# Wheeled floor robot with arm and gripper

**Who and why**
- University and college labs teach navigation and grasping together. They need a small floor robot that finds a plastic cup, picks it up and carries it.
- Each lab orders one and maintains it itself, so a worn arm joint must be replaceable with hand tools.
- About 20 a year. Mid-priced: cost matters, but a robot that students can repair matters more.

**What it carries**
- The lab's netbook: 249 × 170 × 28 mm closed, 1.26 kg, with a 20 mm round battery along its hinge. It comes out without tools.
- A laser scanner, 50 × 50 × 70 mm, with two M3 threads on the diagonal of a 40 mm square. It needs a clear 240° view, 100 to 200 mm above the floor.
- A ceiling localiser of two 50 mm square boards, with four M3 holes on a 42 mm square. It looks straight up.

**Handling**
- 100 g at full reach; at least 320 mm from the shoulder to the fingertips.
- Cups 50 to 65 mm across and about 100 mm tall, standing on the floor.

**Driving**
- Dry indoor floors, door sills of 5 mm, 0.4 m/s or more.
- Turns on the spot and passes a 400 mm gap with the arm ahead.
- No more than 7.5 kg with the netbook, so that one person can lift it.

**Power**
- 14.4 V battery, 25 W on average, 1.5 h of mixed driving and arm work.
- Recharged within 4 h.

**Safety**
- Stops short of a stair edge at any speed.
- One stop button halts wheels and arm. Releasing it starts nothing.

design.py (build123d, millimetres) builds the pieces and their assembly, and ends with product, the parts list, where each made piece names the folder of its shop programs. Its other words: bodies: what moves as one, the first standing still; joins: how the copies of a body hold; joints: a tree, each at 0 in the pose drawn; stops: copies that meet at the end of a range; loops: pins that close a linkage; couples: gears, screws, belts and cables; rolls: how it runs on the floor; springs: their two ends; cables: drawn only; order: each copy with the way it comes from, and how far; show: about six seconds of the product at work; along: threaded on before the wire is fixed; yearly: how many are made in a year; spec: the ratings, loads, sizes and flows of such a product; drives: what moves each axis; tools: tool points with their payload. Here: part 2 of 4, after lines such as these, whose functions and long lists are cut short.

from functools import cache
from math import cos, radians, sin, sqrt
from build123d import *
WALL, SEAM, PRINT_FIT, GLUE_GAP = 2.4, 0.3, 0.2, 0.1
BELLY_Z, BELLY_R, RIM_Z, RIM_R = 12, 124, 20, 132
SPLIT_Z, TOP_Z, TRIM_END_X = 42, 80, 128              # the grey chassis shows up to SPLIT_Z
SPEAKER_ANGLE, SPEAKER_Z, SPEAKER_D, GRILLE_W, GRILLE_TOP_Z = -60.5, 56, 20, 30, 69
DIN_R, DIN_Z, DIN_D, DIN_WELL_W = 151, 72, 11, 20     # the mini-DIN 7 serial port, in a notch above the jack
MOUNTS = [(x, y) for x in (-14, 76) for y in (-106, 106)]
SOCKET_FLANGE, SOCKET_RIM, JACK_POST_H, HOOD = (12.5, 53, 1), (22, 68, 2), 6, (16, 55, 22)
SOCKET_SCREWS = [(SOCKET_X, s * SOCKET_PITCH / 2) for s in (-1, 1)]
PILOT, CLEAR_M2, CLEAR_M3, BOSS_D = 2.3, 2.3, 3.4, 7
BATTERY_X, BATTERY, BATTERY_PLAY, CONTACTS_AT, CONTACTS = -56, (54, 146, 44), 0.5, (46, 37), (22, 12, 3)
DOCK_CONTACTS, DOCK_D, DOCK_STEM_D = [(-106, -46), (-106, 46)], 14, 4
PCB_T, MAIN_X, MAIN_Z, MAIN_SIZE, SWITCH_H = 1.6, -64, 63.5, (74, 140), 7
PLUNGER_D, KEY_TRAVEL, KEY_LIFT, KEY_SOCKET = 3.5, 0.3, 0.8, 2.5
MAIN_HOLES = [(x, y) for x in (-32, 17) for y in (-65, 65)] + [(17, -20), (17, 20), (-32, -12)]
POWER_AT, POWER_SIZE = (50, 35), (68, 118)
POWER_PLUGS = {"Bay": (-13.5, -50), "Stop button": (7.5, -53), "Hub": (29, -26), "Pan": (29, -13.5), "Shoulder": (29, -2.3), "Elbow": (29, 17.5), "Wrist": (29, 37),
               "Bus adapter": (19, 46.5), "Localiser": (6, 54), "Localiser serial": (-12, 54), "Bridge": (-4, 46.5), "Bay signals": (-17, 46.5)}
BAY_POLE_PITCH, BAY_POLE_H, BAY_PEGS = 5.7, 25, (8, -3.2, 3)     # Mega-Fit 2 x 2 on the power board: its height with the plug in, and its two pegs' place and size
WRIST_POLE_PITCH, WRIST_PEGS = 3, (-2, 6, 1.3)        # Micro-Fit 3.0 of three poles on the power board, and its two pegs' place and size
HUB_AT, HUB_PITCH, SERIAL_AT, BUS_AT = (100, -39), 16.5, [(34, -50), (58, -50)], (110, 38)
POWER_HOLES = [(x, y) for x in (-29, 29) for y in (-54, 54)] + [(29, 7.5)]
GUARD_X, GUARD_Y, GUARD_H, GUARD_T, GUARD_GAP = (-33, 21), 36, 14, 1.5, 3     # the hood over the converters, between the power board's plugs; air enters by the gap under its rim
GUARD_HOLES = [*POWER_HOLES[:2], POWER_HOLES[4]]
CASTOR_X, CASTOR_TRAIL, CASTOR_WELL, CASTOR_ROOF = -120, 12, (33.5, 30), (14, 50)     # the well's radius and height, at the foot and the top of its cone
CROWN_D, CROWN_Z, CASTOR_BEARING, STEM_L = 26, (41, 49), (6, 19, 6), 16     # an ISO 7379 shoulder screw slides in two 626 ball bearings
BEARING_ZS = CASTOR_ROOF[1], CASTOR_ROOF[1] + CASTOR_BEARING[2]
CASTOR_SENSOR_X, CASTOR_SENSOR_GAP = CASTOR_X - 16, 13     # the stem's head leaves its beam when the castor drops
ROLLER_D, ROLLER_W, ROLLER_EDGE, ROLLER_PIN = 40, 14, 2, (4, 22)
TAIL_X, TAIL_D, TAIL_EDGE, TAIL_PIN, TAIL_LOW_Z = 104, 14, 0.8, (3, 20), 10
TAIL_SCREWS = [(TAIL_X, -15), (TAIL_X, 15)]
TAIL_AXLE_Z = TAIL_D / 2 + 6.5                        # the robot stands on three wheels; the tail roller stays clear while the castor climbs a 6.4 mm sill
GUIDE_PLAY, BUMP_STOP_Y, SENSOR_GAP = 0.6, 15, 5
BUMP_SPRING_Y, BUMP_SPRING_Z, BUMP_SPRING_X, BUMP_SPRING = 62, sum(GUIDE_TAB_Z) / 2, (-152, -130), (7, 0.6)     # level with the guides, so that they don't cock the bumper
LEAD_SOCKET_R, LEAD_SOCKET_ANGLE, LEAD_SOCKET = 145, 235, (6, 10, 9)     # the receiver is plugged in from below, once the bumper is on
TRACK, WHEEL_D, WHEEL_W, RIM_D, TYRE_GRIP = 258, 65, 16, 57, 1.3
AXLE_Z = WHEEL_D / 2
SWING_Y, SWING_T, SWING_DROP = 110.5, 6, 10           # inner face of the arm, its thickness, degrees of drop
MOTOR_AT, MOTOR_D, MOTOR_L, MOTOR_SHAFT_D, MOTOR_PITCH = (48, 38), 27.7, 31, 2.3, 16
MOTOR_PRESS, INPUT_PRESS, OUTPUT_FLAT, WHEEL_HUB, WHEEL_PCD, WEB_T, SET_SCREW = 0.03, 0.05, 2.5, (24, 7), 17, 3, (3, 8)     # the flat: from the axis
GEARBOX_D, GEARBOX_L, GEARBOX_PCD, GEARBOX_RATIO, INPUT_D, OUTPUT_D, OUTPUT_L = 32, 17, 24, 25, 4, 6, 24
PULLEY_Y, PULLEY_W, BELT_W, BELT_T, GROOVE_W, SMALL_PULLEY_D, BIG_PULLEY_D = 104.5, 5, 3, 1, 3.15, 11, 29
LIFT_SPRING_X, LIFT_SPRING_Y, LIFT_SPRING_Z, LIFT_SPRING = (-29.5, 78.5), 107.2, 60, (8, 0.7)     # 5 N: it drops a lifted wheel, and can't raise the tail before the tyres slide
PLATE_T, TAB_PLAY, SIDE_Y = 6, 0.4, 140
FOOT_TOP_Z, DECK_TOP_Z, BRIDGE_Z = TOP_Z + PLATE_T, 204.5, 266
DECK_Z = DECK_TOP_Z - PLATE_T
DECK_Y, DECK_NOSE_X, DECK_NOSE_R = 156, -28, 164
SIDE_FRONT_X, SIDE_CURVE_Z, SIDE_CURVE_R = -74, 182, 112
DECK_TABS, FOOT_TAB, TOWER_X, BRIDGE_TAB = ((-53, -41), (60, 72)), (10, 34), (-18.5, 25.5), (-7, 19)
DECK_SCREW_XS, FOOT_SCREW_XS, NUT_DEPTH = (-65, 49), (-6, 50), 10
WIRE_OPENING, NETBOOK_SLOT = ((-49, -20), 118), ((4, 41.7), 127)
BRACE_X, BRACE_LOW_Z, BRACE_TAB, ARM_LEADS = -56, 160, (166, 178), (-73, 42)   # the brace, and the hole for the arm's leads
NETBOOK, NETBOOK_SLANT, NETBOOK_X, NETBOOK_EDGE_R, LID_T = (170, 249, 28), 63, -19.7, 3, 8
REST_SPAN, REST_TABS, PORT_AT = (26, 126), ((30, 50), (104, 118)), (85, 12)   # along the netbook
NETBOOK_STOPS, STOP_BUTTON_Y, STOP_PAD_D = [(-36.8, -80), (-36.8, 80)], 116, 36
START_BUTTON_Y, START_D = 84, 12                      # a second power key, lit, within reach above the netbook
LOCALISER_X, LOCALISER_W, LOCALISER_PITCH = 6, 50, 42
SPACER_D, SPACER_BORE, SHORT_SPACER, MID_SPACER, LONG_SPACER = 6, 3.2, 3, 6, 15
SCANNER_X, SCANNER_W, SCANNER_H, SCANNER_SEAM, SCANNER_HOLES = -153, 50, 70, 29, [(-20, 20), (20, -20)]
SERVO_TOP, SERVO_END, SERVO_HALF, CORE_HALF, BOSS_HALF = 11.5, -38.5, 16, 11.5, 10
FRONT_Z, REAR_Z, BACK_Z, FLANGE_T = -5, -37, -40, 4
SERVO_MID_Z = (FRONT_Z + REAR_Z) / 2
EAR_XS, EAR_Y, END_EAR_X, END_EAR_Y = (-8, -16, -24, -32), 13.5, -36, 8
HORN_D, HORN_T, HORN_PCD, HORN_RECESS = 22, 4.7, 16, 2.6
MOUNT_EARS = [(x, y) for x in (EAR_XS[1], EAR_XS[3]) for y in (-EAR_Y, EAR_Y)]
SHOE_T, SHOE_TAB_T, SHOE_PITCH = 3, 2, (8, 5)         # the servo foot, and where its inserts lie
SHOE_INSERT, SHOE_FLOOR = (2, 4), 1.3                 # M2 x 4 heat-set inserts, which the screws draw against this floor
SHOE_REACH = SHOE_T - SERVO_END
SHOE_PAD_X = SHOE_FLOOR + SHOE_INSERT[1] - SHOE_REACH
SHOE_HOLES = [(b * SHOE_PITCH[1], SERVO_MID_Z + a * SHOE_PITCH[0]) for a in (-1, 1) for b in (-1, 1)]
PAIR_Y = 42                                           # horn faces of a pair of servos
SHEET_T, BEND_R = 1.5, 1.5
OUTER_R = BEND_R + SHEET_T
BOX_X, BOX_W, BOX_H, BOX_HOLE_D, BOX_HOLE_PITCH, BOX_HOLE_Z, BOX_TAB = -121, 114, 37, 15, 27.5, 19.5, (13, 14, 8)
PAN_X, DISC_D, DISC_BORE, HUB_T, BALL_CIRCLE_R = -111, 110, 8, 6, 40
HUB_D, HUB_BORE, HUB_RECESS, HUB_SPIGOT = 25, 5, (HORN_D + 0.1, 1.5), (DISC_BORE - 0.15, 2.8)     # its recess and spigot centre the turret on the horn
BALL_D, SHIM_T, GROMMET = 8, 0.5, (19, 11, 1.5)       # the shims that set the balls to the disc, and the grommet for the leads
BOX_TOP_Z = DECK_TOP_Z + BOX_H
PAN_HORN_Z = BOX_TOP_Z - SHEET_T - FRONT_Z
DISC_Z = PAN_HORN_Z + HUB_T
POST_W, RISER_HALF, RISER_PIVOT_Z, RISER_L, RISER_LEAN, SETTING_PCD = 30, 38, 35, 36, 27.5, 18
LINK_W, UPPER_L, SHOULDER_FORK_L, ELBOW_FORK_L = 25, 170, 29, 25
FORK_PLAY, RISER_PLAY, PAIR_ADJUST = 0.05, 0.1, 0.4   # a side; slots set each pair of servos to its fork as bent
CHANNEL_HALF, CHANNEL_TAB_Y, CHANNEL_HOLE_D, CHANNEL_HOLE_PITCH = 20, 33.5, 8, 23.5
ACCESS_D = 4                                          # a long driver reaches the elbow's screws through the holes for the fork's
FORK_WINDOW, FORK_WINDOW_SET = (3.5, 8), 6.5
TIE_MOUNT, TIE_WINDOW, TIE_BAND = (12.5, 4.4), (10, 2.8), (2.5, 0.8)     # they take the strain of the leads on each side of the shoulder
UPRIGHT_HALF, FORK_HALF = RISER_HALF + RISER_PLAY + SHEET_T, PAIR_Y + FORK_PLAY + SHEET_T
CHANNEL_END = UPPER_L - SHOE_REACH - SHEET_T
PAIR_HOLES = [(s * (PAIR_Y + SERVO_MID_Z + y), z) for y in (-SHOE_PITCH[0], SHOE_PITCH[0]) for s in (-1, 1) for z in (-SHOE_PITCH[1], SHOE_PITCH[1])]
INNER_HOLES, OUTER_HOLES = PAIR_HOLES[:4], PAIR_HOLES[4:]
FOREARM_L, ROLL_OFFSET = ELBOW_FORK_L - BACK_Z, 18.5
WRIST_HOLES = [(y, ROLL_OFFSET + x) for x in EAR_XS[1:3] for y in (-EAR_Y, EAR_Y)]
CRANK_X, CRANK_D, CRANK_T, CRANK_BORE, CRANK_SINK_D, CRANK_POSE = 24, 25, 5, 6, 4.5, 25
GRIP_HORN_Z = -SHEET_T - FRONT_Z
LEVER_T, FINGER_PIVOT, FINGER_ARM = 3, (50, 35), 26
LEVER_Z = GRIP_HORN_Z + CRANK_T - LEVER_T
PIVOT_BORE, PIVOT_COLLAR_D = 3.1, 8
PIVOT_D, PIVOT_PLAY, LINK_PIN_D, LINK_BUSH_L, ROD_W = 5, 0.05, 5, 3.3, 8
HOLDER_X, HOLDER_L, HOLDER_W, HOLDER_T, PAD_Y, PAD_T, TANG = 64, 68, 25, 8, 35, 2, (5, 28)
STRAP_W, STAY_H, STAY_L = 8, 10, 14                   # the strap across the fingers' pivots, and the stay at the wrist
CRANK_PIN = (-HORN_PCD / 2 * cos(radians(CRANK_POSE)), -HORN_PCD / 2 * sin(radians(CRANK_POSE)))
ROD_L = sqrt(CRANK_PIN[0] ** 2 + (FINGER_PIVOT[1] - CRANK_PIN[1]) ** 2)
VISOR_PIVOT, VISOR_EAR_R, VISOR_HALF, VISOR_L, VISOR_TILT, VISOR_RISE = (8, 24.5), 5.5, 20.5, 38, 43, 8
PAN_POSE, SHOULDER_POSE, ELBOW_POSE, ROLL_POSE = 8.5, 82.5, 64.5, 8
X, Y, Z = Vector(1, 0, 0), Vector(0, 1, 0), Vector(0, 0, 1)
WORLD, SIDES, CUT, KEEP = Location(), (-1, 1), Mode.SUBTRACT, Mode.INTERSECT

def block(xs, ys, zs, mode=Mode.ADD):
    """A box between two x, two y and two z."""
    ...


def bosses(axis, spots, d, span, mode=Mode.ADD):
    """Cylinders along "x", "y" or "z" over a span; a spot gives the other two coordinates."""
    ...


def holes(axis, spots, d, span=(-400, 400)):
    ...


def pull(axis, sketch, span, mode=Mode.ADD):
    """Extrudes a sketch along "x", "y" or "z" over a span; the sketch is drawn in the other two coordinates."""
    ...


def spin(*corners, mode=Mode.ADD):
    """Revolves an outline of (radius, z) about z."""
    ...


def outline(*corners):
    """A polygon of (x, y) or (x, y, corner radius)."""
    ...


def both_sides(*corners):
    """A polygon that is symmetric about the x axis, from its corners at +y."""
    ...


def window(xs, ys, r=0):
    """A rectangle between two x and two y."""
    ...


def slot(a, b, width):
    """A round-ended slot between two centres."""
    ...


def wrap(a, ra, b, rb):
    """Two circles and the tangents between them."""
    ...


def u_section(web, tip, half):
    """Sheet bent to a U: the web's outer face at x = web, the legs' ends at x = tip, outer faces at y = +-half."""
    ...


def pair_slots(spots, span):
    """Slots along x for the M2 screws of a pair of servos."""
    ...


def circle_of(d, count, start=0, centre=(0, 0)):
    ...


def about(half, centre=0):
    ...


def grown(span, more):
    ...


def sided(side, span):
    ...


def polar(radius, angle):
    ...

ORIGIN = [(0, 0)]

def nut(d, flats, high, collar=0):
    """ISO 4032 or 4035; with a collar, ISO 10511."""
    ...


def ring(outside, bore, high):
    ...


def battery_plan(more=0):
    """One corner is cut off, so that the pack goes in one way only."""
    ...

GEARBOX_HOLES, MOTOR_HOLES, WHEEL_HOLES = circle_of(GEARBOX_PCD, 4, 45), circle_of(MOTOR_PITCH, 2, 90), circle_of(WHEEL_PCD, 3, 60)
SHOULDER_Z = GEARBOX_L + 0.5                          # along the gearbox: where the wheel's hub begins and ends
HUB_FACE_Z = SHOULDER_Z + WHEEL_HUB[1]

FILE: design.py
def make_gearbox_output():
    r = OUTPUT_D / 2 - 0.01
    with BuildPart() as p:
        spin((0, 7.3), (9, 7.3), (9, 10.9), (4, 10.9), (4, SHOULDER_Z), (r, SHOULDER_Z), (r, OUTPUT_L - 0.4), (r - 0.4, OUTPUT_L), (0, OUTPUT_L))
        block((OUTPUT_FLAT, 5), about(5), (SHOULDER_Z, OUTPUT_L), CUT)
        holes("z", ORIGIN, 3, (OUTPUT_L - 9, OUTPUT_L))
    return p.part


def make_motor():
    """Can with magnets, and the encoder's cap behind it."""
    bore, can = MOTOR_SHAFT_D / 2 + 0.03, MOTOR_L - 6
    with BuildPart() as p:
        spin((bore, -2.5), (4, -2.5), (4, 0), (MOTOR_D / 2, 0, 1), (MOTOR_D / 2, can), (12, can), (12, MOTOR_L, 1), (0, MOTOR_L), (0, can + 3), (bore, can + 3), (bore, can - 2), (9.5, can - 2), (9.5, 4), (bore, 4))
        holes("z", MOTOR_HOLES, 2.5, (0, 3.5))
    return p.part


def make_motor_rotor():
    with BuildPart() as p:
        bosses("z", ORIGIN, MOTOR_SHAFT_D, (PULLEY_Y - SWING_Y - SWING_T, MOTOR_L - 3.2))
        bosses("z", ORIGIN, 18, (4.2, MOTOR_L - 8.2))
    return p.part


def pulley(d, shaft, press):
    """Flanged, for the flat belt; it is pressed on flush with the shaft's end."""
    cheek, bore = (PULLEY_W - GROOVE_W) / 2, (shaft - press) / 2
    with BuildPart() as p:
        spin((bore, 0), (d / 2 + 1, 0), (d / 2 + 1, cheek), (d / 2, cheek), (d / 2, PULLEY_W - cheek), (d / 2 + 1, PULLEY_W - cheek), (d / 2 + 1, PULLEY_W), (bore + 0.3, PULLEY_W), (bore, PULLEY_W - 0.3))
    return p.part


def make_motor_pulley():
    return pulley(SMALL_PULLEY_D, MOTOR_SHAFT_D, MOTOR_PRESS)


def make_gearbox_pulley():
    return pulley(BIG_PULLEY_D, INPUT_D, INPUT_PRESS)


def make_belt():
    with BuildPart() as p:
        for more, mode in ((BELT_T, Mode.ADD), (0, CUT)):
            pull("y", wrap((0, AXLE_Z), BIG_PULLEY_D / 2 + more, MOTOR_AT, SMALL_PULLEY_D / 2 + more), about(BELT_W / 2), mode)
    return p.part


def make_wheel_hub():
    """Its set screw bears on the shaft's flat."""
    with BuildPart() as p:
        add(ring(WHEEL_HUB[0], OUTPUT_D, WHEEL_HUB[1]))
        holes("z", WHEEL_HOLES, 3)
        holes("x", [(0, WHEEL_HUB[1] / 2)], SET_SCREW[0], (0, WHEEL_HUB[0]))
    return p.part


def make_wheel():
    """A dished cup over the gearbox, piloted on its hub; z as for the gearbox."""
    inner, outer = about(WHEEL_W / 2, TRACK / 2 - SWING_Y - SWING_T)
    pilot, rim = (WHEEL_HUB[0] + PRINT_FIT) / 2, RIM_D / 2
    with BuildPart() as p:
        spin((0, HUB_FACE_Z), (pilot, HUB_FACE_Z), (pilot, HUB_FACE_Z - 1.5), (pilot + 0.5, HUB_FACE_Z - 2), (rim - WEB_T, outer - WEB_T), (rim - WEB_T, inner), (rim, inner), (rim, outer),
             (pilot + 2, HUB_FACE_Z + WEB_T), (0, HUB_FACE_Z + WEB_T))
        holes("z", ORIGIN, 10)
        holes("z", WHEEL_HOLES, CLEAR_M3)
        holes("z", circle_of(39, 6), 9)
    return p.part


def make_tyre():
    with BuildPart() as p:
        spin((RIM_D / 2 - TYRE_GRIP, -WHEEL_W / 2), (WHEEL_D / 2, -WHEEL_W / 2, 1.5), (WHEEL_D / 2, WHEEL_W / 2, 1.5), (RIM_D / 2 - TYRE_GRIP, WHEEL_W / 2))
        for s in SIDES:
            with Locations((0, 0, s * (WHEEL_W / 4 + 1.5))), PolarLocations(WHEEL_D / 2, 20, 4.5 * s):
                Box(3, 3.5, WHEEL_W / 2, mode=CUT)
    return p.part


def roller(d, edge, pin):
    with BuildPart() as p:
        bosses("z", ORIGIN, d, about(ROLLER_W / 2))
        chamfer(p.edges().filter_by(GeomType.CIRCLE), edge)
        holes("z", ORIGIN, pin[0] + 0.1)
    return p.part


def make_roller():
    return roller(ROLLER_D, ROLLER_EDGE, ROLLER_PIN)


def make_tail_roller():
    return roller(TAIL_D, TAIL_EDGE, TAIL_PIN)


def make_castor_fork():
    """Its crown traps the stem's nut."""
    axle = CASTOR_TRAIL, ROLLER_D / 2
    with BuildPart() as p:
        bosses("z", ORIGIN, CROWN_D, CROWN_Z)
        for s in SIDES:
            pull("y", wrap((0, CROWN_Z[0]), 6.5, axle, 6), sided(s, (ROLLER_W / 2 + SEAM, ROLLER_PIN[1] / 2)))
        holes("y", [axle], ROLLER_PIN[0] + PRINT_FIT)
        holes("z", ORIGIN, 5.3)
        with BuildSketch(Plane.XY.offset(CROWN_Z[0])):
            RegularPolygon(4 + PRINT_FIT / 2, 6, major_radius=False)
        extrude(amount=4.7, mode=CUT)
    return p.part


def make_tail_bracket():
    with BuildPart() as p:
        pull("z", window(about(TAIL_D / 2 + 4), about(TAIL_SCREWS[1][1] + 5), 5), (TAIL_LOW_Z, BELLY_Z))
        block(about(5), about(TAIL_PIN[1] / 2), (BELLY_Z, TAIL_AXLE_Z + 5))
        block(about(TAIL_D / 2 + 0.7), about(ROLLER_W / 2 + SEAM), (0, 30), CUT)
        holes("y", [(0, TAIL_AXLE_Z)], TAIL_PIN[0] + PRINT_FIT)
        holes("z", [(0, y) for _, y in TAIL_SCREWS], CLEAR_M3)
    return p.part


def coil(size, length):
    return ring(size[0], size[0] - 2 * size[1], length)


def make_suspension_spring():
    (outside, wire), length = LIFT_SPRING, LIFT_SPRING_X[1] - LIFT_SPRING_X[0]
    r = (outside - wire) / 2
    body = 2 * r - 0.1 * wire
    with BuildPart() as p:
        with Locations((0, 0, body)):
            add(coil(LIFT_SPRING, length - 2 * body))
        for end, way in ((wire / 2, 1), (length - wire / 2, -1)):
            with BuildLine(Plane.XZ) as hook:
                ThreePointArc((r, end + way * r), (-r, end + way * r), (0, end + way * 2 * r))
                Line((0, end + way * 2 * r), (r, end + way * 2 * r))
            with BuildSketch(Plane(origin=(r, 0, end + way * r))):
                Circle(wire / 2)
            sweep(path=hook.line)
    return p.part


def make_bumper_spring():
    return coil(BUMP_SPRING, BUMP_SPRING_X[1] - BUMP_SPRING_X[0])


# ================================================================ electrics
def board(size, fixings):
    with BuildPart() as p:
        extrude(window(about(size[0] / 2), about(size[1] / 2), 3), amount=PCB_T)
        holes("z", fixings, 3.2)
    return p.part


def make_main_board():
    return board(MAIN_SIZE, MAIN_HOLES)


def make_power_board():
    with BuildPart() as p:
        add(board(POWER_SIZE, POWER_HOLES))
        (x, y), (dx, dy, d) = POWER_PLUGS["Bay"], BAY_PEGS
        holes("z", [(x + s * dx, y + dy) for s in SIDES], d)
        (x, y), (dx, dy, d) = POWER_PLUGS["Wrist"], WRIST_PEGS
        holes("z", [(x + dx, y + s * dy) for s in SIDES], d)
    return p.part


def make_converter_guard():
    """A vented hood that stands on the power board; its three feet lie under the board's screws."""
    (x0, x1), inner, (foot_x, foot_y) = GUARD_X, GUARD_Y - GUARD_T, GUARD_HOLES[2]
    with BuildPart() as p:
        block(GUARD_X, about(GUARD_Y), (GUARD_GAP, GUARD_H))
        block(grown(GUARD_X, -GUARD_T), about(inner), (0, GUARD_H - GUARD_T), CUT)
        for s in SIDES:
            block((x0, x0 + 8), sided(s, (inner, GUARD_Y)), (0, GUARD_H))
            block((x0, x0 + 8), sided(s, (inner, GUARD_HOLES[1][1] + 4)), (0, GUARD_T))
        block((x1 - GUARD_T, x1), about(3.5, foot_y), (0, GUARD_H))
        block((x1 - GUARD_T, foot_x + 4), about(3.5, foot_y), (0, GUARD_T))
        holes("z", GUARD_HOLES, CLEAR_M3)
        holes("z", [(x, y) for x in range(-27, 16, 6) for y in range(-30, 31, 6)], 4)
    return p.part


def case(size, r=2):
    """A bought unit in a plain round-cornered case."""
    with BuildPart() as p:
        extrude(window(about(size[0] / 2), about(size[1] / 2), r), amount=size[2])
        fillet(p.edges().group_by(Axis.Z)[-1], r / 2)
    return p.part


def make_battery():
    with BuildPart() as p:
        extrude(battery_plan(), amount=BATTERY[2])
        fillet(p.edges().group_by(Axis.Z)[-1], 2)
    return p.part


def make_battery_contacts():
    """Three leaves, for the poles and the thermistor, drawn as the pack presses them; z points at the pack from the outside of the battery box."""
    wide, high, flange = CONTACTS
    with BuildPart() as p:
        block(about(high / 2 + 2), about(wide / 2 + 2), (-flange, 0))
        block(about(high / 2), about(wide / 2), (0, WALL - 0.4))
        for k in (-1, 0, 1):
            pull("y", outline((-5, WALL - 0.4), (-1, WALL + BATTERY_PLAY, 2), (1, WALL + BATTERY_PLAY, 2), (5, WALL - 0.4)), about(2.5, k * wide / 3))
    return p.part


def make_dock_contact():
    with BuildPart() as p:
        spin((0, -1), (DOCK_D / 2 - 0.6, -1), (DOCK_D / 2, 0), (DOCK_STEM_D / 2, 0), (DOCK_STEM_D / 2, 6), (0, 6))
    return p.part


def lead_plug_shape(more=0):
    """Its rib keys it."""
    x, y = LEAD_SOCKET[0] / 2 - 1.2 + more, LEAD_SOCKET[1] / 2 - 1 + more
    return both_sides((-x, y), (x - 0.8, y), (x - 0.8, 1 + more), (x, 1 + more))


def make_lead_socket():
    """Its mouth is on z = 0, and its flange lies inside the chassis."""
    deep, wide, high = LEAD_SOCKET
    with BuildPart() as p:
        block(about(deep / 2), about(wide / 2), (0, high))
        block(about(deep / 2 + 1.5), about(wide / 2 + 1.5), (WALL, WALL + 1.5))
        pull("z", lead_plug_shape(), (0, high - 3), CUT)
    return p.part


def make_lead_plug():
    with BuildPart() as p:
        pull("z", lead_plug_shape(0.01), (0, LEAD_SOCKET[2] - 3))
        block(about(LEAD_SOCKET[0] / 2), about(LEAD_SOCKET[1] / 2), (-5, 0))
    return p.part


def make_serial_port():
    """Mini-DIN 7."""
    with BuildPart() as p:
        spin((0, -13), (DIN_D / 2, -13), (DIN_D / 2, 0), (7, 0), (7, 1), (4.8, 1), (4.8, -6), (4.2, -6), (4.2, 1), (0, 1))
        holes("z", [(x, s * y) for x, y in ((-2, 1.3), (0, 2.6), (2, 2)) for s in SIDES] + [(2, 0)], 1, (-5, 1))
        block((-3.2, -1), about(0.4), (-4, 1), CUT)
    return p.part


def make_usb_hub():
    with BuildPart() as p:
        add(case((28, 72, 12)))
        for k in range(4):
            block(about(2.6), about(6.3, HUB_PITCH * (k - 1.5)), (3, 12), CUT)
    return p.part


def sensor(kind):
    """An infrared module with a screw ear: it looks "down", "ahead", or across a "slot" or a "wide slot"."""
    with BuildPart() as p:
        extrude(window((-4, 8), about(4), 2), amount=2)
        if kind == "down":
            block((4, 14), about(7), (-8, 2))
            holes("z", [(9, -3.5), (9, 3.5)], 5, (-8, -7))
        elif kind == "ahead":
            block((4, 14), about(7), (0, 8))
            holes("x", [(-3.5, 4), (3.5, 4)], 5, (13, 14))
        elif kind == "wide slot":
            block((4, 19.5), about(CASTOR_SENSOR_GAP / 2 + 3), (0, 5.5))
            block((9.5, 19.5), about(CASTOR_SENSOR_GAP / 2), (0, 5.5), CUT)
        else:
            block((4, 14), about(5.5), (0, 6))
            block((7, 14), about(SENSOR_GAP / 2), (0, 6), CUT)
        holes("z", ORIGIN, 3.2)
    return p.part


def make_receiver():
    with BuildPart() as p:
        spin((0, -4), (4, -4), (4, 0), (10.5, 0), (10, 2.5), (6, 3.5), (6, 5.5), (9.5, 6.5), (9.5, 9, 1), (2, 9), (2, 8), (0, 8))
    return p.part


def make_speaker():
    with BuildPart() as p:
        spin((0, -1.5), (8.5, -0.4), (8.5, 0), (SPEAKER_D / 2, 0), (SPEAKER_D / 2, -2.5), (5.5, -3.5), (5.5, -5), (0, -5))
    return p.part


def make_tact_switch():
    with BuildPart() as p:
        block(about(3), about(3), (0, 3.5))
        holes("z", ORIGIN, PLUNGER_D + 0.1, (1, 3.5))
    return p.part


def make_plunger():
    with BuildPart() as p:
        bosses("z", ORIGIN, PLUNGER_D, (1 + KEY_TRAVEL, SWITCH_H))
    return p.part


def make_jack():
    with BuildPart() as p:
        spin((0, -13), (3.25, -13), (3.25, -8), (4, -8), (4, 0), (5, 0), (5, 2), (2.8, 2), (2.8, -7), (1, -7), (1, 0), (0, 0))
    return p.part


def d_shell(more=0):
    """The shell of a D-sub 25."""
    return both_sides((-4 - more, 19.2 + more, 2), (4 + more, 17.8 + more, 2))


def d_flange():
    with BuildSketch() as s:
        add(window(about(SOCKET_FLANGE[0] / 2), about(SOCKET_FLANGE[1] / 2), 1))
        with Locations(*[(0, y) for _, y in SOCKET_SCREWS]):
            Circle(1.55, mode=CUT)
    return s.sketch


def make_bay_socket():
    with BuildPart() as p:
        extrude(d_flange(), amount=SOCKET_FLANGE[2])
        pull("z", d_shell(), (SOCKET_FLANGE[2], SOCKET_FLANGE[2] + JACK_POST_H))
        block(about(5), about(19.5), (-7, 0))
    return p.part


def make_jack_post():
    with BuildPart() as p:
        add(nut(3, 4.8, JACK_POST_H))
        bosses("z", ORIGIN, 3, (-8, 1))
    return p.part


def make_bay_plug():
    """Its flange is on z = 0; the low hood lets its leads out toward the bay, under the netbook."""
    with BuildPart() as p:
        add(case(HOOD, 3))
        pull("z", d_shell(0.5), (0.2 - JACK_POST_H, 0))
        pull("z", d_shell(0.1), (-JACK_POST_H, 0), CUT)
        bosses("x", [(0, HOOD[2] / 2)], 14, (0, HOOD[0] / 2 + 4))
        holes("z", [(0, y) for _, y in SOCKET_SCREWS], 3.2)
    return p.part


def make_plug_screw():
    with BuildPart() as p:
        spin((0, -HOOD[2] - 4), (1.5, -HOOD[2] - 4), (1.5, 0), (3.25, 0), (3.25, 9, 0.8), (0, 9))
        block(about(0.4), about(4), (8, 9), CUT)
    return p.part


def make_stop_button():
    with BuildPart() as p:
        spin((0, -28), (7, -28), (7, -14), (8, -14), (8, 0), (10, 0), (10, 3), (0, 3))
    return p.part


def make_stop_button_head():
    with BuildPart() as p:
        spin((0, 3), (5, 3), (5, 7), (12, 7), (12, 13, 4), (0, 13))
    return p.part


def make_start_button():
    with BuildPart() as p:
        spin((0, -20), (5, -20), (5, -12), (START_D / 2, -12), (START_D / 2, 0), (7, 0), (7, 1.5, 0.8), (0, 1.5))
    return p.part

def make_start_button_head():
    with BuildPart() as p:
        spin((0, 1.5), (4.5, 1.5), (4.5, 3, 0.8), (0, 3))
    return p.part


def make_netbook():
    """Shut: x runs from its front edge to its hinge, z from its underside to its lid."""
    deep, wide, thick = NETBOOK
    with BuildPart() as p:
        pull("y", outline((0, 0, NETBOOK_EDGE_R), (deep, 0, 3), (deep, thick, 7), (0, thick, 5)), about(wide / 2))
        bosses("y", [(deep - 7, -5.5)], 20, about(wide / 2 - 1))                # the six-cell battery
        block((deep - 22, deep - 7), about(wide / 2 - 1), (-5.5, 0))
        with BuildSketch(Plane.XY.offset(thick - LID_T - 1)):                  # seam under the lid
            add(window((-1, deep - 4), about(wide)))
            add(window((2, deep), about(wide / 2 - 2)), mode=CUT)
        extrude(amount=1.2, mode=CUT)
        for s in SIDES:
            block(about(6, PORT_AT[0]), sided(s, (wide / 2 - 9, wide)), about(2.25, PORT_AT[1]), CUT)
    return p.part


def make_netbook_stop():
    with BuildPart() as p:
        spin((0, 0), (5, 0), (4.2, -6), (0, -6))
    return p.part


def make_usb_plug():
    """USB A, angled; z points out of its socket."""
    with BuildPart() as p:
        block(about(6.01), about(2.26), (-9, 0))
        add(case((16, 9, 25), 3))
    return p.part


def make_scanner():
    """Hangs head down from z = 0."""
    body = 40
    with BuildPart() as p:
        extrude(window(about(SCANNER_W / 2), about(SCANNER_W / 2), 3), amount=-body)
        spin((0, -body), (20, -body), (19.5, -body - 10), (18.6, -body - 10.5), (17.5, -SCANNER_H, 1), (0, -SCANNER_H))
        pull("z", window((10, SCANNER_W / 2 - 1), about(13), 3), (-body - 15, -body))
        with BuildSketch(Plane.XY.offset(-SCANNER_SEAM)):
            Rectangle(2 * SCANNER_W, 2 * SCANNER_W)
            RectangleRounded(SCANNER_W - 1, SCANNER_W - 1, 2.5, mode=CUT)
        extrude(amount=-0.5, mode=CUT)
        bosses("x", [(-14, -24)], 8, (-SCANNER_W / 2 - 2, 0))
        holes("z", SCANNER_HOLES, 3, (-5, 0))
    return p.part


LOCALISER_HOLES = [(a * LOCALISER_PITCH / 2, b * LOCALISER_PITCH / 2) for a in SIDES for b in SIDES]


def make_localiser_camera():
    """The processor board, with its camera and plugs."""
    with BuildPart() as p:
        add(board((LOCALISER_W, LOCALISER_W), LOCALISER_HOLES))
        block((-16, -1), about(7.5), (PCB_T, 9))
        bosses("z", [(-8.5, 0)], 13, (9, PCB_T + LONG_SPACER + 5))
        holes("z", [(-8.5, 0)], 8, (PCB_T + LONG_SPACER + 4, 30))
        block((-15, 0), (-24, -19), (PCB_T, 5.5))
        block((2, 16), (-16, -2), (PCB_T, 3.4))
        block((4, 15), (4, 18), (PCB_T, 4))
        block((-12, 12), about(10), (-1.5, 0))
    return p.part


def make_localiser_lamp():
    """The ring of infrared emitters."""
    with BuildPart() as p:
        add(board((LOCALISER_W, LOCALISER_W), LOCALISER_HOLES))
        holes("z", [(-8.5, 0)], 14)
        bosses("z", [(x, y) for x in (-12, -4, 4, 12) for y in (-20, -12, 12, 20)] + [(x, y) for x in (6, 14, 21) for y in (-4, 4)], 4.6, (PCB_T, PCB_T + 4.5))
        fillet(p.edges().group_by(Axis.Z)[-1], 1.8)
    return p.part


# ================================================================ frame
def t_slot(x, z, way):
    """For an M3 screw that enters the edge at (x, z) going up (1) or down (-1), and its trapped nut."""
    with BuildSketch() as s:
        add(window(about(CLEAR_M3 / 2, x), (z, z + way * 16)))
        add(window(about(2.85, x), (z + way * NUT_DEPTH, z + way * (NUT_DEPTH + 2.7))))
    return s.sketch


def mortise(xs, ys):
    return window(grown(xs, TAB_PLAY / 2), grown(ys, TAB_PLAY / 2))


NETBOOK_Z = FOOT_TOP_Z - NETBOOK_EDGE_R * (sin(radians(NETBOOK_SLANT)) + cos(radians(NETBOOK_SLANT)) - 1)
BRIDGE_X = sum(BRIDGE_TAB) / 2
STOP_BUTTON_AT, START_BUTTON_AT = (BRIDGE_X, STOP_BUTTON_Y), (BRIDGE_X, START_BUTTON_Y)
BOX_SCREWS = circle_of(BOX_W + 2 * BOX_TAB[2], 4, 0, (BOX_X, 0))


def make_side_plate():
    """Drawn in the robot's x and z; its ear rises through the deck as the tower's leg."""
    top, centre = BRIDGE_Z + PLATE_T, (SIDE_FRONT_X + SIDE_CURVE_R, SIDE_CURVE_Z)
    with BuildPart() as p:
        with BuildSketch():
            with Locations(centre):
                Circle(SIDE_CURVE_R)
            add(window((SIDE_FRONT_X, 200), (SIDE_CURVE_Z, DECK_Z)))
            add(outline((-100, FOOT_TOP_Z), (64, FOOT_TOP_Z), (64, 110, 120), (79, 189, 20), (84, DECK_Z), (-100, DECK_Z)), mode=KEEP)
            add(outline((-12, DECK_Z), (24, DECK_Z), (23, 248, 80), (TOWER_X[1] + 0.5, top, 6), (TOWER_X[0] + 1.5, top, 8), (TOWER_X[0], 245, 150)))
            for tab in DECK_TABS:
                add(window(tab, (DECK_Z, DECK_TOP_Z)))
            add(window(FOOT_TAB, (TOP_Z + 0.3, FOOT_TOP_Z)))
            add(window(grown(BRIDGE_TAB, TAB_PLAY / 2), (BRIDGE_Z, top)), mode=CUT)
            for x, z, way in [(x, DECK_Z, -1) for x in DECK_SCREW_XS] + [(x, FOOT_TOP_Z, 1) for x in FOOT_SCREW_XS] + [(BRIDGE_X, BRIDGE_Z, -1)]:
                add(t_slot(x, z, way), mode=CUT)
            add(mortise(about(PLATE_T / 2, BRACE_X), BRACE_TAB), mode=CUT)
            slant = Pos(NETBOOK_X, NETBOOK_Z) * Rot(0, 0, NETBOOK_SLANT)
            for tab in REST_TABS:
                add(slant * mortise(tab, (-PLATE_T, 0)), mode=CUT)
            add(slant * window(about(13, PORT_AT[0]), about(7, PORT_AT[1]), 4), mode=CUT)
        extrude(amount=PLATE_T)
    return p.part


def make_foot_plate():
    with BuildPart() as p:
        with BuildSketch():
            add(both_sides((-26, 56, 4), (-43, 68, 6), (-43, 88, 10), (-30, 112, 20), (-19, 158, 12), (50, 158, 25), (84, 116, 40)))
            add(window((-12, 68), about(92), 10), mode=CUT)
            for s in SIDES:
                add(mortise(FOOT_TAB, about(PLATE_T / 2, s * SIDE_Y)), mode=CUT)
        extrude(amount=PLATE_T)
        holes("z", MOUNTS + FOOT_SCREWS, CLEAR_M3)
    return p.part


def make_deck():
    with BuildPart() as p:
        with BuildSketch() as plan:
            with Locations((DECK_NOSE_X, 0)):
                Circle(DECK_NOSE_R)
            add(window((-300, DECK_NOSE_X), about(DECK_Y)), mode=KEEP)
            add(both_sides((DECK_NOSE_X, DECK_Y), (87, DECK_Y, 45), (118, 86, 40), (96, 22, 80)))
            fillet([v for v in plan.vertices() if v.X < DECK_NOSE_X - 1 and abs(v.Y) > 1], 100)
            for xs, half in (WIRE_OPENING, NETBOOK_SLOT):
                add(window(xs, about(half), 3), mode=CUT)
            for s in SIDES:
                for tab in (*DECK_TABS, TOWER_X):
                    add(mortise(tab, about(PLATE_T / 2, s * SIDE_Y)), mode=CUT)
        extrude(amount=PLATE_T)
        holes("z", [(x, s * SIDE_Y) for x in DECK_SCREW_XS for s in SIDES] + BOX_SCREWS + [(SCANNER_X + x, y) for x, y in SCANNER_HOLES], CLEAR_M3)
        holes("z", [ARM_LEADS], 12)
    return p.part


def make_bridge():
    half = SIDE_Y + PLATE_T / 2 + 2
    with BuildPart() as p:
        with BuildSketch():
            add(window(BRIDGE_TAB, about(half)))
            add(window(about(26.5, LOCALISER_X), about(30), 3))
            add(slot(START_BUTTON_AT, STOP_BUTTON_AT, STOP_PAD_D))
        extrude(amount=PLATE_T)
        holes("z", [STOP_BUTTON_AT], 16.2)
        holes("z", [START_BUTTON_AT], START_D + 0.2)
        holes("z", [(BRIDGE_X, s * SIDE_Y) for s in SIDES] + [(LOCALISER_X + x, y) for x, y in LOCALISER_HOLES], CLEAR_M3)
    return p.part


def make_brace():
    """Under the deck, behind the arm; drawn in the robot's y and z."""
    with BuildPart() as p:
        with BuildSketch():
            add(window(about(SIDE_Y - PLATE_T / 2), (BRACE_LOW_Z, DECK_Z)))
            add(window(about(SIDE_Y + PLATE_T / 2), BRACE_TAB))
            add(t_slot(0, DECK_Z, -1), mode=CUT)
        extrude(amount=PLATE_T)
    return p.part


def make_backrest():
    with BuildPart() as p:
        with BuildSketch():
            add(window(REST_SPAN, about(SIDE_Y - PLATE_T / 2)))
            for tab in REST_TABS:
                add(window(tab, about(SIDE_Y + PLATE_T / 2)))
            for s in SIDES:
                add(window(grown(REST_SPAN, -20), sided(s, (12, 112)), 10), mode=CUT)
        extrude(amount=PLATE_T)
    return p.part


def make_short_spacer():
    return ring(SPACER_D, SPACER_BORE, SHORT_SPACER)


def make_board_spacer():
    return ring(SPACER_D, SPACER_BORE, MID_SPACER)


def make_long_spacer():
    return ring(SPACER_D, SPACER_BORE, LONG_SPACER)


# ================================================================ arm
SERVO_EARS = [(x, y) for x in EAR_XS for y in (-EAR_Y, EAR_Y)] + [(END_EAR_X, s * END_EAR_Y) for s in SIDES]
FLANGES = ((FRONT_Z, FRONT_Z - FLANGE_T), (REAR_Z, REAR_Z + FLANGE_T))


def make_servo():
    with BuildPart() as p:
        pull("z", both_sides((SERVO_TOP, 8), (SERVO_TOP - 3.5, CORE_HALF), (SERVO_END + 5, CORE_HALF)), (REAR_Z, FRONT_Z))
        for span in FLANGES:
            pull("z", both_sides((0, CORE_HALF), (-4.5, SERVO_HALF), (SERVO_END + 4, SERVO_HALF), (SERVO_END, SERVO_HALF - 4)), span)
        for x in EAR_XS[1:]:
            for s in SIDES:
                block(about(1.2, x + 4), sided(s, (SERVO_HALF - 2, 20)), (BACK_Z, 0), CUT)
        pull("z", window((-32, -12), about(BOSS_HALF), 1.5), (FRONT_Z, FRONT_Z + 3))
        block((-25, -17), about(8.5), (FRONT_Z + 2.7, 0), CUT)                  # the label's seat
        pull("z", window((-32, 9), about(BOSS_HALF), 2), (BACK_Z, REAR_Z))
        for s in SIDES:
            block((-15, -5), sided(s, (1, BOSS_HALF)), (BACK_Z, REAR_Z + 3), CUT)   # the two bus sockets
        holes("z", ORIGIN, 8.1, (-14, 0))
        for span in FLANGES:
            holes("z", SERVO_EARS, 2, span)
    return p.part


def make_horn():
    with BuildPart() as p:
        bosses("z", ORIGIN, HORN_D, (-HORN_T, 0))
        chamfer(p.edges().sort_by(Axis.Z)[-1], 0.5)
        bosses("z", ORIGIN, 8, (-13.9, -HORN_T))
        holes("z", circle_of(HORN_PCD, 4), 2)
        holes("z", ORIGIN, 6.4, (-HORN_RECESS, 0))
        holes("z", ORIGIN, 3, (-12, 0))
    return p.part


def make_servo_foot():
    """Fits over the long end of a servo; a pad between the servo's flanges holds four inserts."""
    with BuildPart() as p:
        pull("z", both_sides((-SHOE_REACH, LINK_W / 2), (END_EAR_X + 3.5, LINK_W / 2, 3)), (REAR_Z - SHOE_TAB_T, FRONT_Z + SHOE_TAB_T))
        block((SERVO_END, 0), about(20), grown((REAR_Z, FRONT_Z), PRINT_FIT / 2), CUT)
        holes("z", [(END_EAR_X, s * END_EAR_Y) for s in SIDES], CLEAR_M2)
        block((SERVO_END, SHOE_PAD_X), about(SHOE_PITCH[1] + 4), grown((REAR_Z, FRONT_Z), -FLANGE_T - 0.6))
        holes("x", SHOE_HOLES, CLEAR_M2)
        holes("x", SHOE_HOLES, SHOE_INSERT[0] + 1, (SHOE_FLOOR - SHOE_REACH, 0))
    return p.part


def make_tie_mount():
    """With its tie drawn tight; the leads run along y."""
    (wide, high), (across, up), (band, t) = TIE_MOUNT, TIE_WINDOW, TIE_BAND
    with BuildPart() as p:
        extrude(window(about(wide / 2), about(wide / 2), 1.5), amount=high)
        pull("y", window(about(across / 2 + t), (1, high + up + t), 1.5), about(band / 2))
        block(about(across / 2), about(band), (high, high + up), CUT)
    return p.part


def make_side_frame():
    """Grips one side of the roll servo; its thick lip carries the elbow fork."""
    middle, lip = (EAR_XS[0] + EAR_XS[-1]) / 2, BOSS_HALF + 0.5
    with BuildPart() as p:
        pull("x", outline((lip, BACK_Z), (SERVO_HALF + 2.5, BACK_Z, 1.5), (SERVO_HALF + 2.5, FRONT_Z + SHOE_TAB_T, 1.5), (lip, FRONT_Z + SHOE_TAB_T)), about(15, middle))
        block((-50, 0), (0, SERVO_HALF + PRINT_FIT), grown((REAR_Z, FRONT_Z), PRINT_FIT / 2), CUT)
        holes("z", [(x, EAR_Y) for x in EAR_XS], CLEAR_M2)
        holes("y", [(middle + 8 * a, SERVO_MID_Z + 8 * b) for a in SIDES for b in SIDES], 3.5)
        holes("y", [(middle + 8 * a, SERVO_MID_Z) for a in SIDES], CLEAR_M2)
    return p.part


def make_arm_box():
    """Folded from one blank: top, four walls, and a foot tab on each wall."""
    half, (tab_w, tab_l, tab_hole) = BOX_W / 2, BOX_TAB
    flat = half - OUTER_R

    def wall(reach):
        with BuildPart() as w:
            pull("y", outline((flat - 1, BOX_H), (half, BOX_H, OUTER_R), (half, 0), (half - SHEET_T, 0), (half - SHEET_T, BOX_H - SHEET_T, BEND_R), (flat - 1, BOX_H - SHEET_T)), about(flat))
            block((half - SHEET_T, half), about(reach), (0, BOX_H - OUTER_R - 1))
            block((0, 100), about(tab_w / 2 + SHEET_T), (0, OUTER_R + 1), CUT)
            pull("y", outline((half - SHEET_T, OUTER_R + 1), (half - SHEET_T, 0, OUTER_R), (half + tab_l, 0), (half + tab_l, SHEET_T), (half, SHEET_T, BEND_R), (half, OUTER_R + 1)), about(tab_w / 2))
            fillet(w.edges().filter_by(Axis.Z).group_by(Axis.X)[-1], 4)
            holes("z", [(half + tab_hole, 0)], CLEAR_M3)
            holes("x", [(k * BOX_HOLE_PITCH, BOX_HOLE_Z) for k in (-1, 0, 1)], BOX_HOLE_D)
        return w.part
    pan = PAN_X - BOX_X
    with BuildPart() as p:
        block(about(flat), about(flat), (BOX_H - SHEET_T, BOX_H))
        for start, reach in ((0, half - SHEET_T - 0.5), (90, half)):
            with PolarLocations(0, 2, start):
                add(wall(reach))
        holes("z", [(pan, 0)], HORN_D + 2)
        pull("z", window((pan - 32.5, pan), about(BOSS_HALF + 0.4), 1), (0, 50), CUT)
        holes("z", [(pan + x, y) for x, y in MOUNT_EARS], CLEAR_M2)
        holes("z", circle_of(2 * BALL_CIRCLE_R, 4), 5.3)
    return p.part


def make_ball_support():
    high = DISC_Z - BOX_TOP_Z - SHIM_T
    with BuildPart() as p:
        with Locations((0, 0, high - BALL_D / 2)):
            Sphere(BALL_D / 2)
        spin((0, -6), (2.5, -6), (2.5, 0), (13.5, 0), (13.5, 5, 1), (6.5, 5), (5, high - 1.5), (0, high - 1.5))
    return p.part


def make_grommet():
    outside, bore, lip = GROMMET
    with BuildPart() as p:
        spin((bore / 2, -SHEET_T - lip, 0.7), (outside / 2, -SHEET_T - lip, 1), (outside / 2, -SHEET_T), (BOX_HOLE_D / 2 + 0.1, -SHEET_T),
             (BOX_HOLE_D / 2 + 0.1, 0), (outside / 2, 0), (outside / 2, lip, 1), (bore / 2, lip, 0.7))
    return p.part


def make_hub():
    """Its face for the disc is on z = 0, and its recess for the horn above."""
    (recess_d, recess), (spigot_d, spigot) = HUB_RECESS, HUB_SPIGOT
    with BuildPart() as p:
        spin((HUB_BORE / 2, -spigot), (spigot_d / 2 - 0.4, -spigot), (spigot_d / 2, 0.4 - spigot), (spigot_d / 2, 0), (HUB_D / 2, 0), (HUB_D / 2, HUB_T + recess),
             (recess_d / 2, HUB_T + recess), (recess_d / 2, HUB_T), (HUB_BORE / 2, HUB_T))
        holes("z", circle_of(HORN_PCD, 4), CLEAR_M2)
    return p.part


def make_disc():
    with BuildPart() as p:
        add(ring(DISC_D, DISC_BORE, SHEET_T))
        holes("z", circle_of(HORN_PCD, 4), CLEAR_M2)
    return p.part


def post(length, half, ring_turn):
    """A U with round-ended cheeks about the setting axis; its web lies at x = length."""
    with BuildPart() as p:
        pull("z", u_section(length, -POST_W, half), about(POST_W / 2))
        pull("y", slot((0, 0), (2 * length, 0), POST_W), about(50), KEEP)
        holes("y", ORIGIN, CLEAR_M3)
        holes("y", circle_of(SETTING_PCD, 8, ring_turn), CLEAR_M2)
    return p.part


def make_upright():
    with BuildPart() as p:
        add(post(RISER_PIVOT_Z, UPRIGHT_HALF, 0))
        holes("x", circle_of(HORN_PCD, 4), CLEAR_M2)
        holes("x", ORIGIN, DISC_BORE, (RISER_PIVOT_Z - 5, 50))
    return p.part


def make_riser():
    with BuildPart() as p:
        add(post(RISER_L, RISER_HALF, RISER_LEAN))
        pair_slots(PAIR_HOLES, (RISER_L - 5, 50))
    return p.part


def fork(length, corner_r, web_holes, hole_d):
    """Screwed to both horns of a pair; its web lies at x = length."""
    half = LINK_W / 2
    with BuildPart() as p:
        pull("z", u_section(length, -20, FORK_HALF), about(half))
        pull("y", both_sides((-half, half, corner_r), (length + 5, half)), about(50), KEEP)
        holes("y", ORIGIN, 8)
        holes("y", circle_of(HORN_PCD, 4), CLEAR_M2)
        holes("y", [(15.5, s * 8) for s in SIDES], 3)
        pull("y", window((length - FORK_WINDOW_SET - FORK_WINDOW[0], length - FORK_WINDOW_SET), about(FORK_WINDOW[1] / 2), 0.5), about(50), CUT)
        holes("x", web_holes, hole_d)
    return p.part


def make_shoulder_fork():
    return fork(SHOULDER_FORK_L, 8, OUTER_HOLES, CLEAR_M3)


def make_elbow_fork():
    with BuildPart() as p:
        add(fork(ELBOW_FORK_L, 11, WRIST_HOLES, CLEAR_M2))
        pull("x", window(about(BOSS_HALF), (ROLL_OFFSET - 15, 20), 2), about(5, ELBOW_FORK_L), CUT)     # way for the roll servo's plugs
    return p.part


def make_channel():
    """The upper arm: web on top, and a tab bent outward at each end of each wall."""
    half, ends = LINK_W / 2, (SHOULDER_FORK_L, CHANNEL_END)
    (x0, x1), inner = ends, CHANNEL_HALF - SHEET_T
    with BuildPart() as p:
        extrude(Plane(origin=(x0 + OUTER_R + 1.5, 0, 0), x_dir=-Z, z_dir=X) * u_section(-half, half, CHANNEL_HALF), amount=x1 - x0 - 2 * OUTER_R - 3)
        for s in SIDES:
            pull("z", outline((x0, s * CHANNEL_TAB_Y), (x0, s * inner, OUTER_R), (x1, s * inner, OUTER_R), (x1, s * CHANNEL_TAB_Y), (x1 - SHEET_T, s * CHANNEL_TAB_Y),
                              (x1 - SHEET_T, s * CHANNEL_HALF, BEND_R), (x0 + SHEET_T, s * CHANNEL_HALF, BEND_R), (x0 + SHEET_T, s * CHANNEL_TAB_Y)), (-half, half - OUTER_R - 0.5))
        holes("y", [(sum(ends) / 2 + CHANNEL_HOLE_PITCH * (k - 1.5), 0) for k in range(4)], CHANNEL_HOLE_D)
        holes("x", OUTER_HOLES, ACCESS_D, about(5, x0))
        pair_slots(OUTER_HOLES, about(5, x1))
    return p.part


def make_elbow_plate():
    with BuildPart() as p:
        extrude(window(about(RISER_HALF + 1), about(LINK_W / 2), 2), amount=SHEET_T)
        for x, y in PAIR_HOLES:
            pull("z", slot((x - PAIR_ADJUST, y), (x + PAIR_ADJUST, y), CLEAR_M2), (0, SHEET_T), CUT)
    return p.part


# ================================================================ hand
WRIST_HORN_HOLES = CRANK_HOLES = circle_of(HORN_PCD, 4, 45)
CRANK_PIN_HOLES = circle_of(HORN_PCD, 2)
GRIP_EARS = [(CRANK_X + y, x) for x, y in MOUNT_EARS]
STAY_HOLES = [GRIP_EARS[0], (GRIP_EARS[0][0], -GRIP_EARS[0][1])]


def make_hand_frame():
    """An angle: its flange lies on the roll horn, and its plate carries the grip servo and the fingers."""
    (px, py), leg = FINGER_PIVOT, 22
    with BuildPart() as p:
        pull("y", outline((SHEET_T, -18), (SHEET_T, 0, OUTER_R), (60, 0), (60, -SHEET_T), (2 * SHEET_T, -SHEET_T, BEND_R), (2 * SHEET_T, -18)), about(50))
        pull("z", outline((0, leg), (px - 15, leg, 3), (px - 5, py + 6, 4), (px + 6, py + 6, 5), (px + 6, -py - 6, 5), (6.5, -py - 6, 3), (6.5, -leg), (0, -leg)), about(50), KEEP)
        holes("z", [(CRANK_X, 0)], CRANK_D)
        pull("z", window(about(BOSS_HALF + 0.4, CRANK_X), (-32.5, 0), 1), about(5), CUT)
        holes("x", WRIST_HORN_HOLES[2:], CLEAR_M2, (0, 5))
        holes("z", GRIP_EARS + STAY_HOLES[1:], CLEAR_M2)
        holes("z", [(px, s * py) for s in SIDES], 3.2)
    return p.part


def make_hand_stay():
    """An angle back to back with the hand frame, so that all four screws of the roll horn carry the hand."""
    half = STAY_HOLES[1][1] + 3.5
    with BuildPart() as p:
        pull("y", outline((SHEET_T, STAY_H), (SHEET_T, 0, OUTER_R), (STAY_L, 0), (STAY_L, SHEET_T), (2 * SHEET_T, SHEET_T, BEND_R), (2 * SHEET_T, STAY_H)), about(half))
        fillet(p.edges().filter_by(Axis.X).group_by(Axis.Z)[-1] + p.edges().filter_by(Axis.Z).group_by(Axis.X)[-1], 3)
        holes("z", [(CRANK_X, 0)], CRANK_D)
        holes("x", WRIST_HORN_HOLES[:2], CLEAR_M2)
        holes("z", STAY_HOLES, CLEAR_M2)
    return p.part


def make_pivot_strap():
    """Ties the tops of the two pivot bushes together against the grip."""
    ends = [(0, s * FINGER_PIVOT[1]) for s in SIDES]
    with BuildPart() as p:
        extrude(slot(*ends, STRAP_W), amount=SHEET_T)
        holes("z", ends, 3.2)
    return p.part


def make_sensor_arm():
    """Clamped between the roll horn and the hand; carries the sensor plate on two ears."""
    (px, pz), r = VISOR_PIVOT, VISOR_EAR_R
    with BuildPart() as p:
        pull("z", u_section(0, 20, VISOR_HALF), about(r, pz))
        pull("y", slot((-10, pz), (px, pz), 2 * r), about(30), KEEP)
        pull("x", outline((-HORN_D / 2, pz), (-HORN_D / 2, -HORN_D / 2, 6), (HORN_D / 2, -HORN_D / 2, 6), (HORN_D / 2, pz)), (0, SHEET_T))
        holes("x", WRIST_HORN_HOLES, CLEAR_M2)
        holes("y", [VISOR_PIVOT], CLEAR_M3)
    return p.part


def make_sensor_plate():
    """The empty, slotted sensor mount; its origin is on its pivot, and x runs down the plate."""
    r, half = VISOR_EAR_R, VISOR_HALF + SHEET_T
    with BuildPart() as p:
        extrude(Plane(origin=(r, 0, 0), x_dir=Z, z_dir=-X) * u_section(-VISOR_RISE, 20, half), amount=2 * r)
        pull("y", slot((0, -20), (0, 0), 2 * r), about(30), KEEP)
        pull("z", both_sides((0, half - OUTER_R), (VISOR_L, half - OUTER_R, 3)), (-VISOR_RISE, SHEET_T - VISOR_RISE))
        for x in (14, 22, 30):
            pull("z", slot((x, -13), (x, 13), 3.5), about(20), CUT)
        holes("y", ORIGIN, CLEAR_M3)
    return p.part


def make_crank():
    """Four countersunk screws hold it on the horn; the two pins are tapped into it between them."""
    sink = (CRANK_SINK_D - CLEAR_M2) / 2
    with BuildPart() as p:
        add(ring(CRANK_D, CRANK_BORE, CRANK_T))
        holes("z", CRANK_PIN_HOLES, 3)
        holes("z", CRANK_HOLES, CLEAR_M2)
        with Locations(*[(x, y, CRANK_T - sink / 2) for x, y in CRANK_HOLES]):
            Cone(CLEAR_M2 / 2, CRANK_SINK_D / 2, sink, mode=CUT)
    return p.part


def make_grip_link():
    with BuildPart() as p:
        extrude(slot((0, 0), (ROD_L, 0), ROD_W + 1), amount=LEVER_T)
        holes("z", [(0, 0), (ROD_L, 0)], LINK_PIN_D)
    return p.part


def make_link_bush():
    return ring(LINK_PIN_D - 0.08, PIVOT_BORE, LINK_BUSH_L)


def make_pivot_bush():
    journal, length = (PIVOT_D - PIVOT_PLAY) / 2, LEVER_Z + LEVER_T + 0.1
    with BuildPart() as p:
        spin((PIVOT_BORE / 2, 0), (PIVOT_COLLAR_D / 2, 0), (PIVOT_COLLAR_D / 2, LEVER_Z - 0.1), (journal, LEVER_Z - 0.1), (journal, length - 0.3), (journal - 0.3, length), (PIVOT_BORE / 2, length))
    return p.part


TANG_Y = PAD_Y + PAD_T + HOLDER_T / 2


def make_finger_lever():
    """Its origin is on its pivot."""
    knee = (HOLDER_X - FINGER_PIVOT[0] - 3.5, TANG_Y - FINGER_PIVOT[1])
    with BuildPart() as p:
        with BuildSketch():
            add(wrap((-FINGER_ARM, 0), ROD_W / 2, (0, 0), 5.5))
            add(wrap((0, 0), 5.5, knee, 3.5))
            add(window((knee[0], knee[0] + 3.5 + TANG[1]), about(TANG[0] / 2, knee[1])))
        extrude(amount=LEVER_T)
        holes("z", ORIGIN, PIVOT_D)
        holes("z", [(-FINGER_ARM, 0)], 3)
    return p.part


def pad_shape():
    with BuildSketch() as s:
        add(both_sides((0, HOLDER_W / 2, 1.5), (HOLDER_L - HOLDER_W / 2, HOLDER_W / 2)))
        with Locations((HOLDER_L - HOLDER_W / 2, 0)):
            Circle(HOLDER_W / 2)
    return s.sketch


def make_finger():
    """The pad's holder: z runs outward from the pad; a middle rib takes the lever's tang."""
    with BuildPart() as p:
        extrude(pad_shape(), amount=HOLDER_T)
        pull("y", outline((HOLDER_L - 22, HOLDER_T), (HOLDER_L, 2.5), (HOLDER_L, HOLDER_T)), about(20), CUT)
        for s in SIDES:
            pull("z", window((5, HOLDER_L - 16), sided(s, (3.5, 9.5)), 2), (2, HOLDER_T), CUT)
        pull("z", slot((6, 0), (HOLDER_L - 20, 0), 2), (HOLDER_T - 0.4, HOLDER_T), CUT)
        block((0, TANG[1] + 0.5), about(LEVER_T / 2 + PRINT_FIT), about(TANG[0] / 2 + PRINT_FIT, HOLDER_T / 2), CUT)
    return p.part


def make_finger_pad():
    with BuildPart() as p:
        extrude(pad_shape(), amount=PAD_T)
    return p.part


# ================================================================ where the pieces lie
def at(point, way=Z, frame=WORLD, x=None):
    """A place in a frame, with its z along way."""
    return frame * Plane(origin=point, x_dir=x, z_dir=way).location


def level(spots, z, way=Z, frame=WORLD):
    return [at((x, y, z), way, frame, X) for x, y in spots]


def across(spots, x, way, frame):
    return [at((x, y, z), way, frame, Y) for y, z in spots]


def on_each(frames, spots, z, way=Z):
    return [place for frame in frames for place in level(spots, z, way, frame)]


def outward(angle, radius, z):
    return at((*polar(radius, angle), z), Vector(polar(1, angle)), x=Z)


TURRET = Pos(PAN_X, 0, DISC_Z + SHEET_T) * Rot(0, 0, 180 + PAN_POSE)     # in the arm's frames x runs outward along the link
SETTING = TURRET * Pos(0, 0, RISER_PIVOT_Z)
UPRIGHT = SETTING * Rot(0, 90, 0)
RISER = SETTING * Rot(0, RISER_LEAN - 90, 0)
UPPER = RISER * Pos(RISER_L + SHOE_REACH, 0, 0) * Rot(0, SHOULDER_POSE, 0)
FORE = UPPER * Pos(UPPER_L, 0, 0) * Rot(0, ELBOW_POSE, 0)
HAND = FORE * Pos(FOREARM_L, 0, ROLL_OFFSET) * Rot(ROLL_POSE, 0, 0)
VISOR = HAND * Pos(VISOR_PIVOT[0], 0, VISOR_PIVOT[1]) * Rot(0, -VISOR_TILT, 0)
SLANT = Pos(NETBOOK_X, 0, NETBOOK_Z) * Rot(0, -NETBOOK_SLANT, 0)

BALLS = circle_of(2 * BALL_CIRCLE_R, 4, 0, (BOX_X, 0))
LEAD_EXIT = at((BOX_X - BOX_W / 2, -BOX_HOLE_PITCH, DECK_TOP_Z + BOX_HOLE_Z), -X, x=Y)
PAN_SERVO = Pos(PAN_X, 0, PAN_HORN_Z)
SHOULDER_SERVOS = [at((RISER_L + SHOE_REACH, s * PAIR_Y, 0), s * Y, RISER, X) for s in SIDES]
ELBOW_SERVOS = [at((UPPER_L, s * PAIR_Y, 0), s * Y, UPPER, X) for s in SIDES]
ROLL_SERVO = at((FOREARM_L, 0, ROLL_OFFSET), X, FORE, Z)
GRIP_SERVO = at((CRANK_X, 0, GRIP_HORN_Z), Z, HAND, Y)
SERVOS = [PAN_SERVO, *SHOULDER_SERVOS, *ELBOW_SERVOS, ROLL_SERVO, GRIP_SERVO]
PAIRED = SHOULDER_SERVOS + ELBOW_SERVOS
CRANK = HAND * Pos(CRANK_X, 0, GRIP_HORN_Z) * Rot(0, 0, CRANK_POSE)
HORNS = [TURRET * Pos(0, 0, -SHEET_T - HUB_T), *[at((0, s * PAIR_Y, 0), s * Y, link, X) for link in (UPPER, FORE) for s in SIDES],
         at((0, 0, 0), X, HAND, Y) * Rot(0, 0, 45), CRANK * Rot(0, 0, 45)]
CRANK_PINS = [(CRANK_X + s * CRANK_PIN[0], s * CRANK_PIN[1]) for s in SIDES]
LEVER_PINS = [(FINGER_PIVOT[0] - FINGER_ARM, s * FINGER_PIVOT[1]) for s in SIDES]
PIVOTS = [(FINGER_PIVOT[0], s * FINGER_PIVOT[1]) for s in SIDES]
FINGER_Z = LEVER_Z + LEVER_T / 2
FINGERS = [at((HOLDER_X, s * (PAD_Y + PAD_T), FINGER_Z), s * Y, HAND, X) for s in SIDES]

GEARBOXES = [at((0, s * (SWING_Y + SWING_T), AXLE_Z), s * Y, x=X) for s in SIDES]
MOTORS = [at((MOTOR_AT[0], s * (SWING_Y + SWING_T), MOTOR_AT[1]), s * Y, x=X) for s in SIDES]
PULLEY_SEAT = Pos(0, 0, PULLEY_Y - SWING_Y - SWING_T)
ROLLERS = (CASTOR_X + CASTOR_TRAIL, 0, ROLLER_D / 2), (TAIL_X, 0, TAIL_AXLE_Z)
BEARINGS = [Pos(CASTOR_X, 0, z) for z in BEARING_ZS]
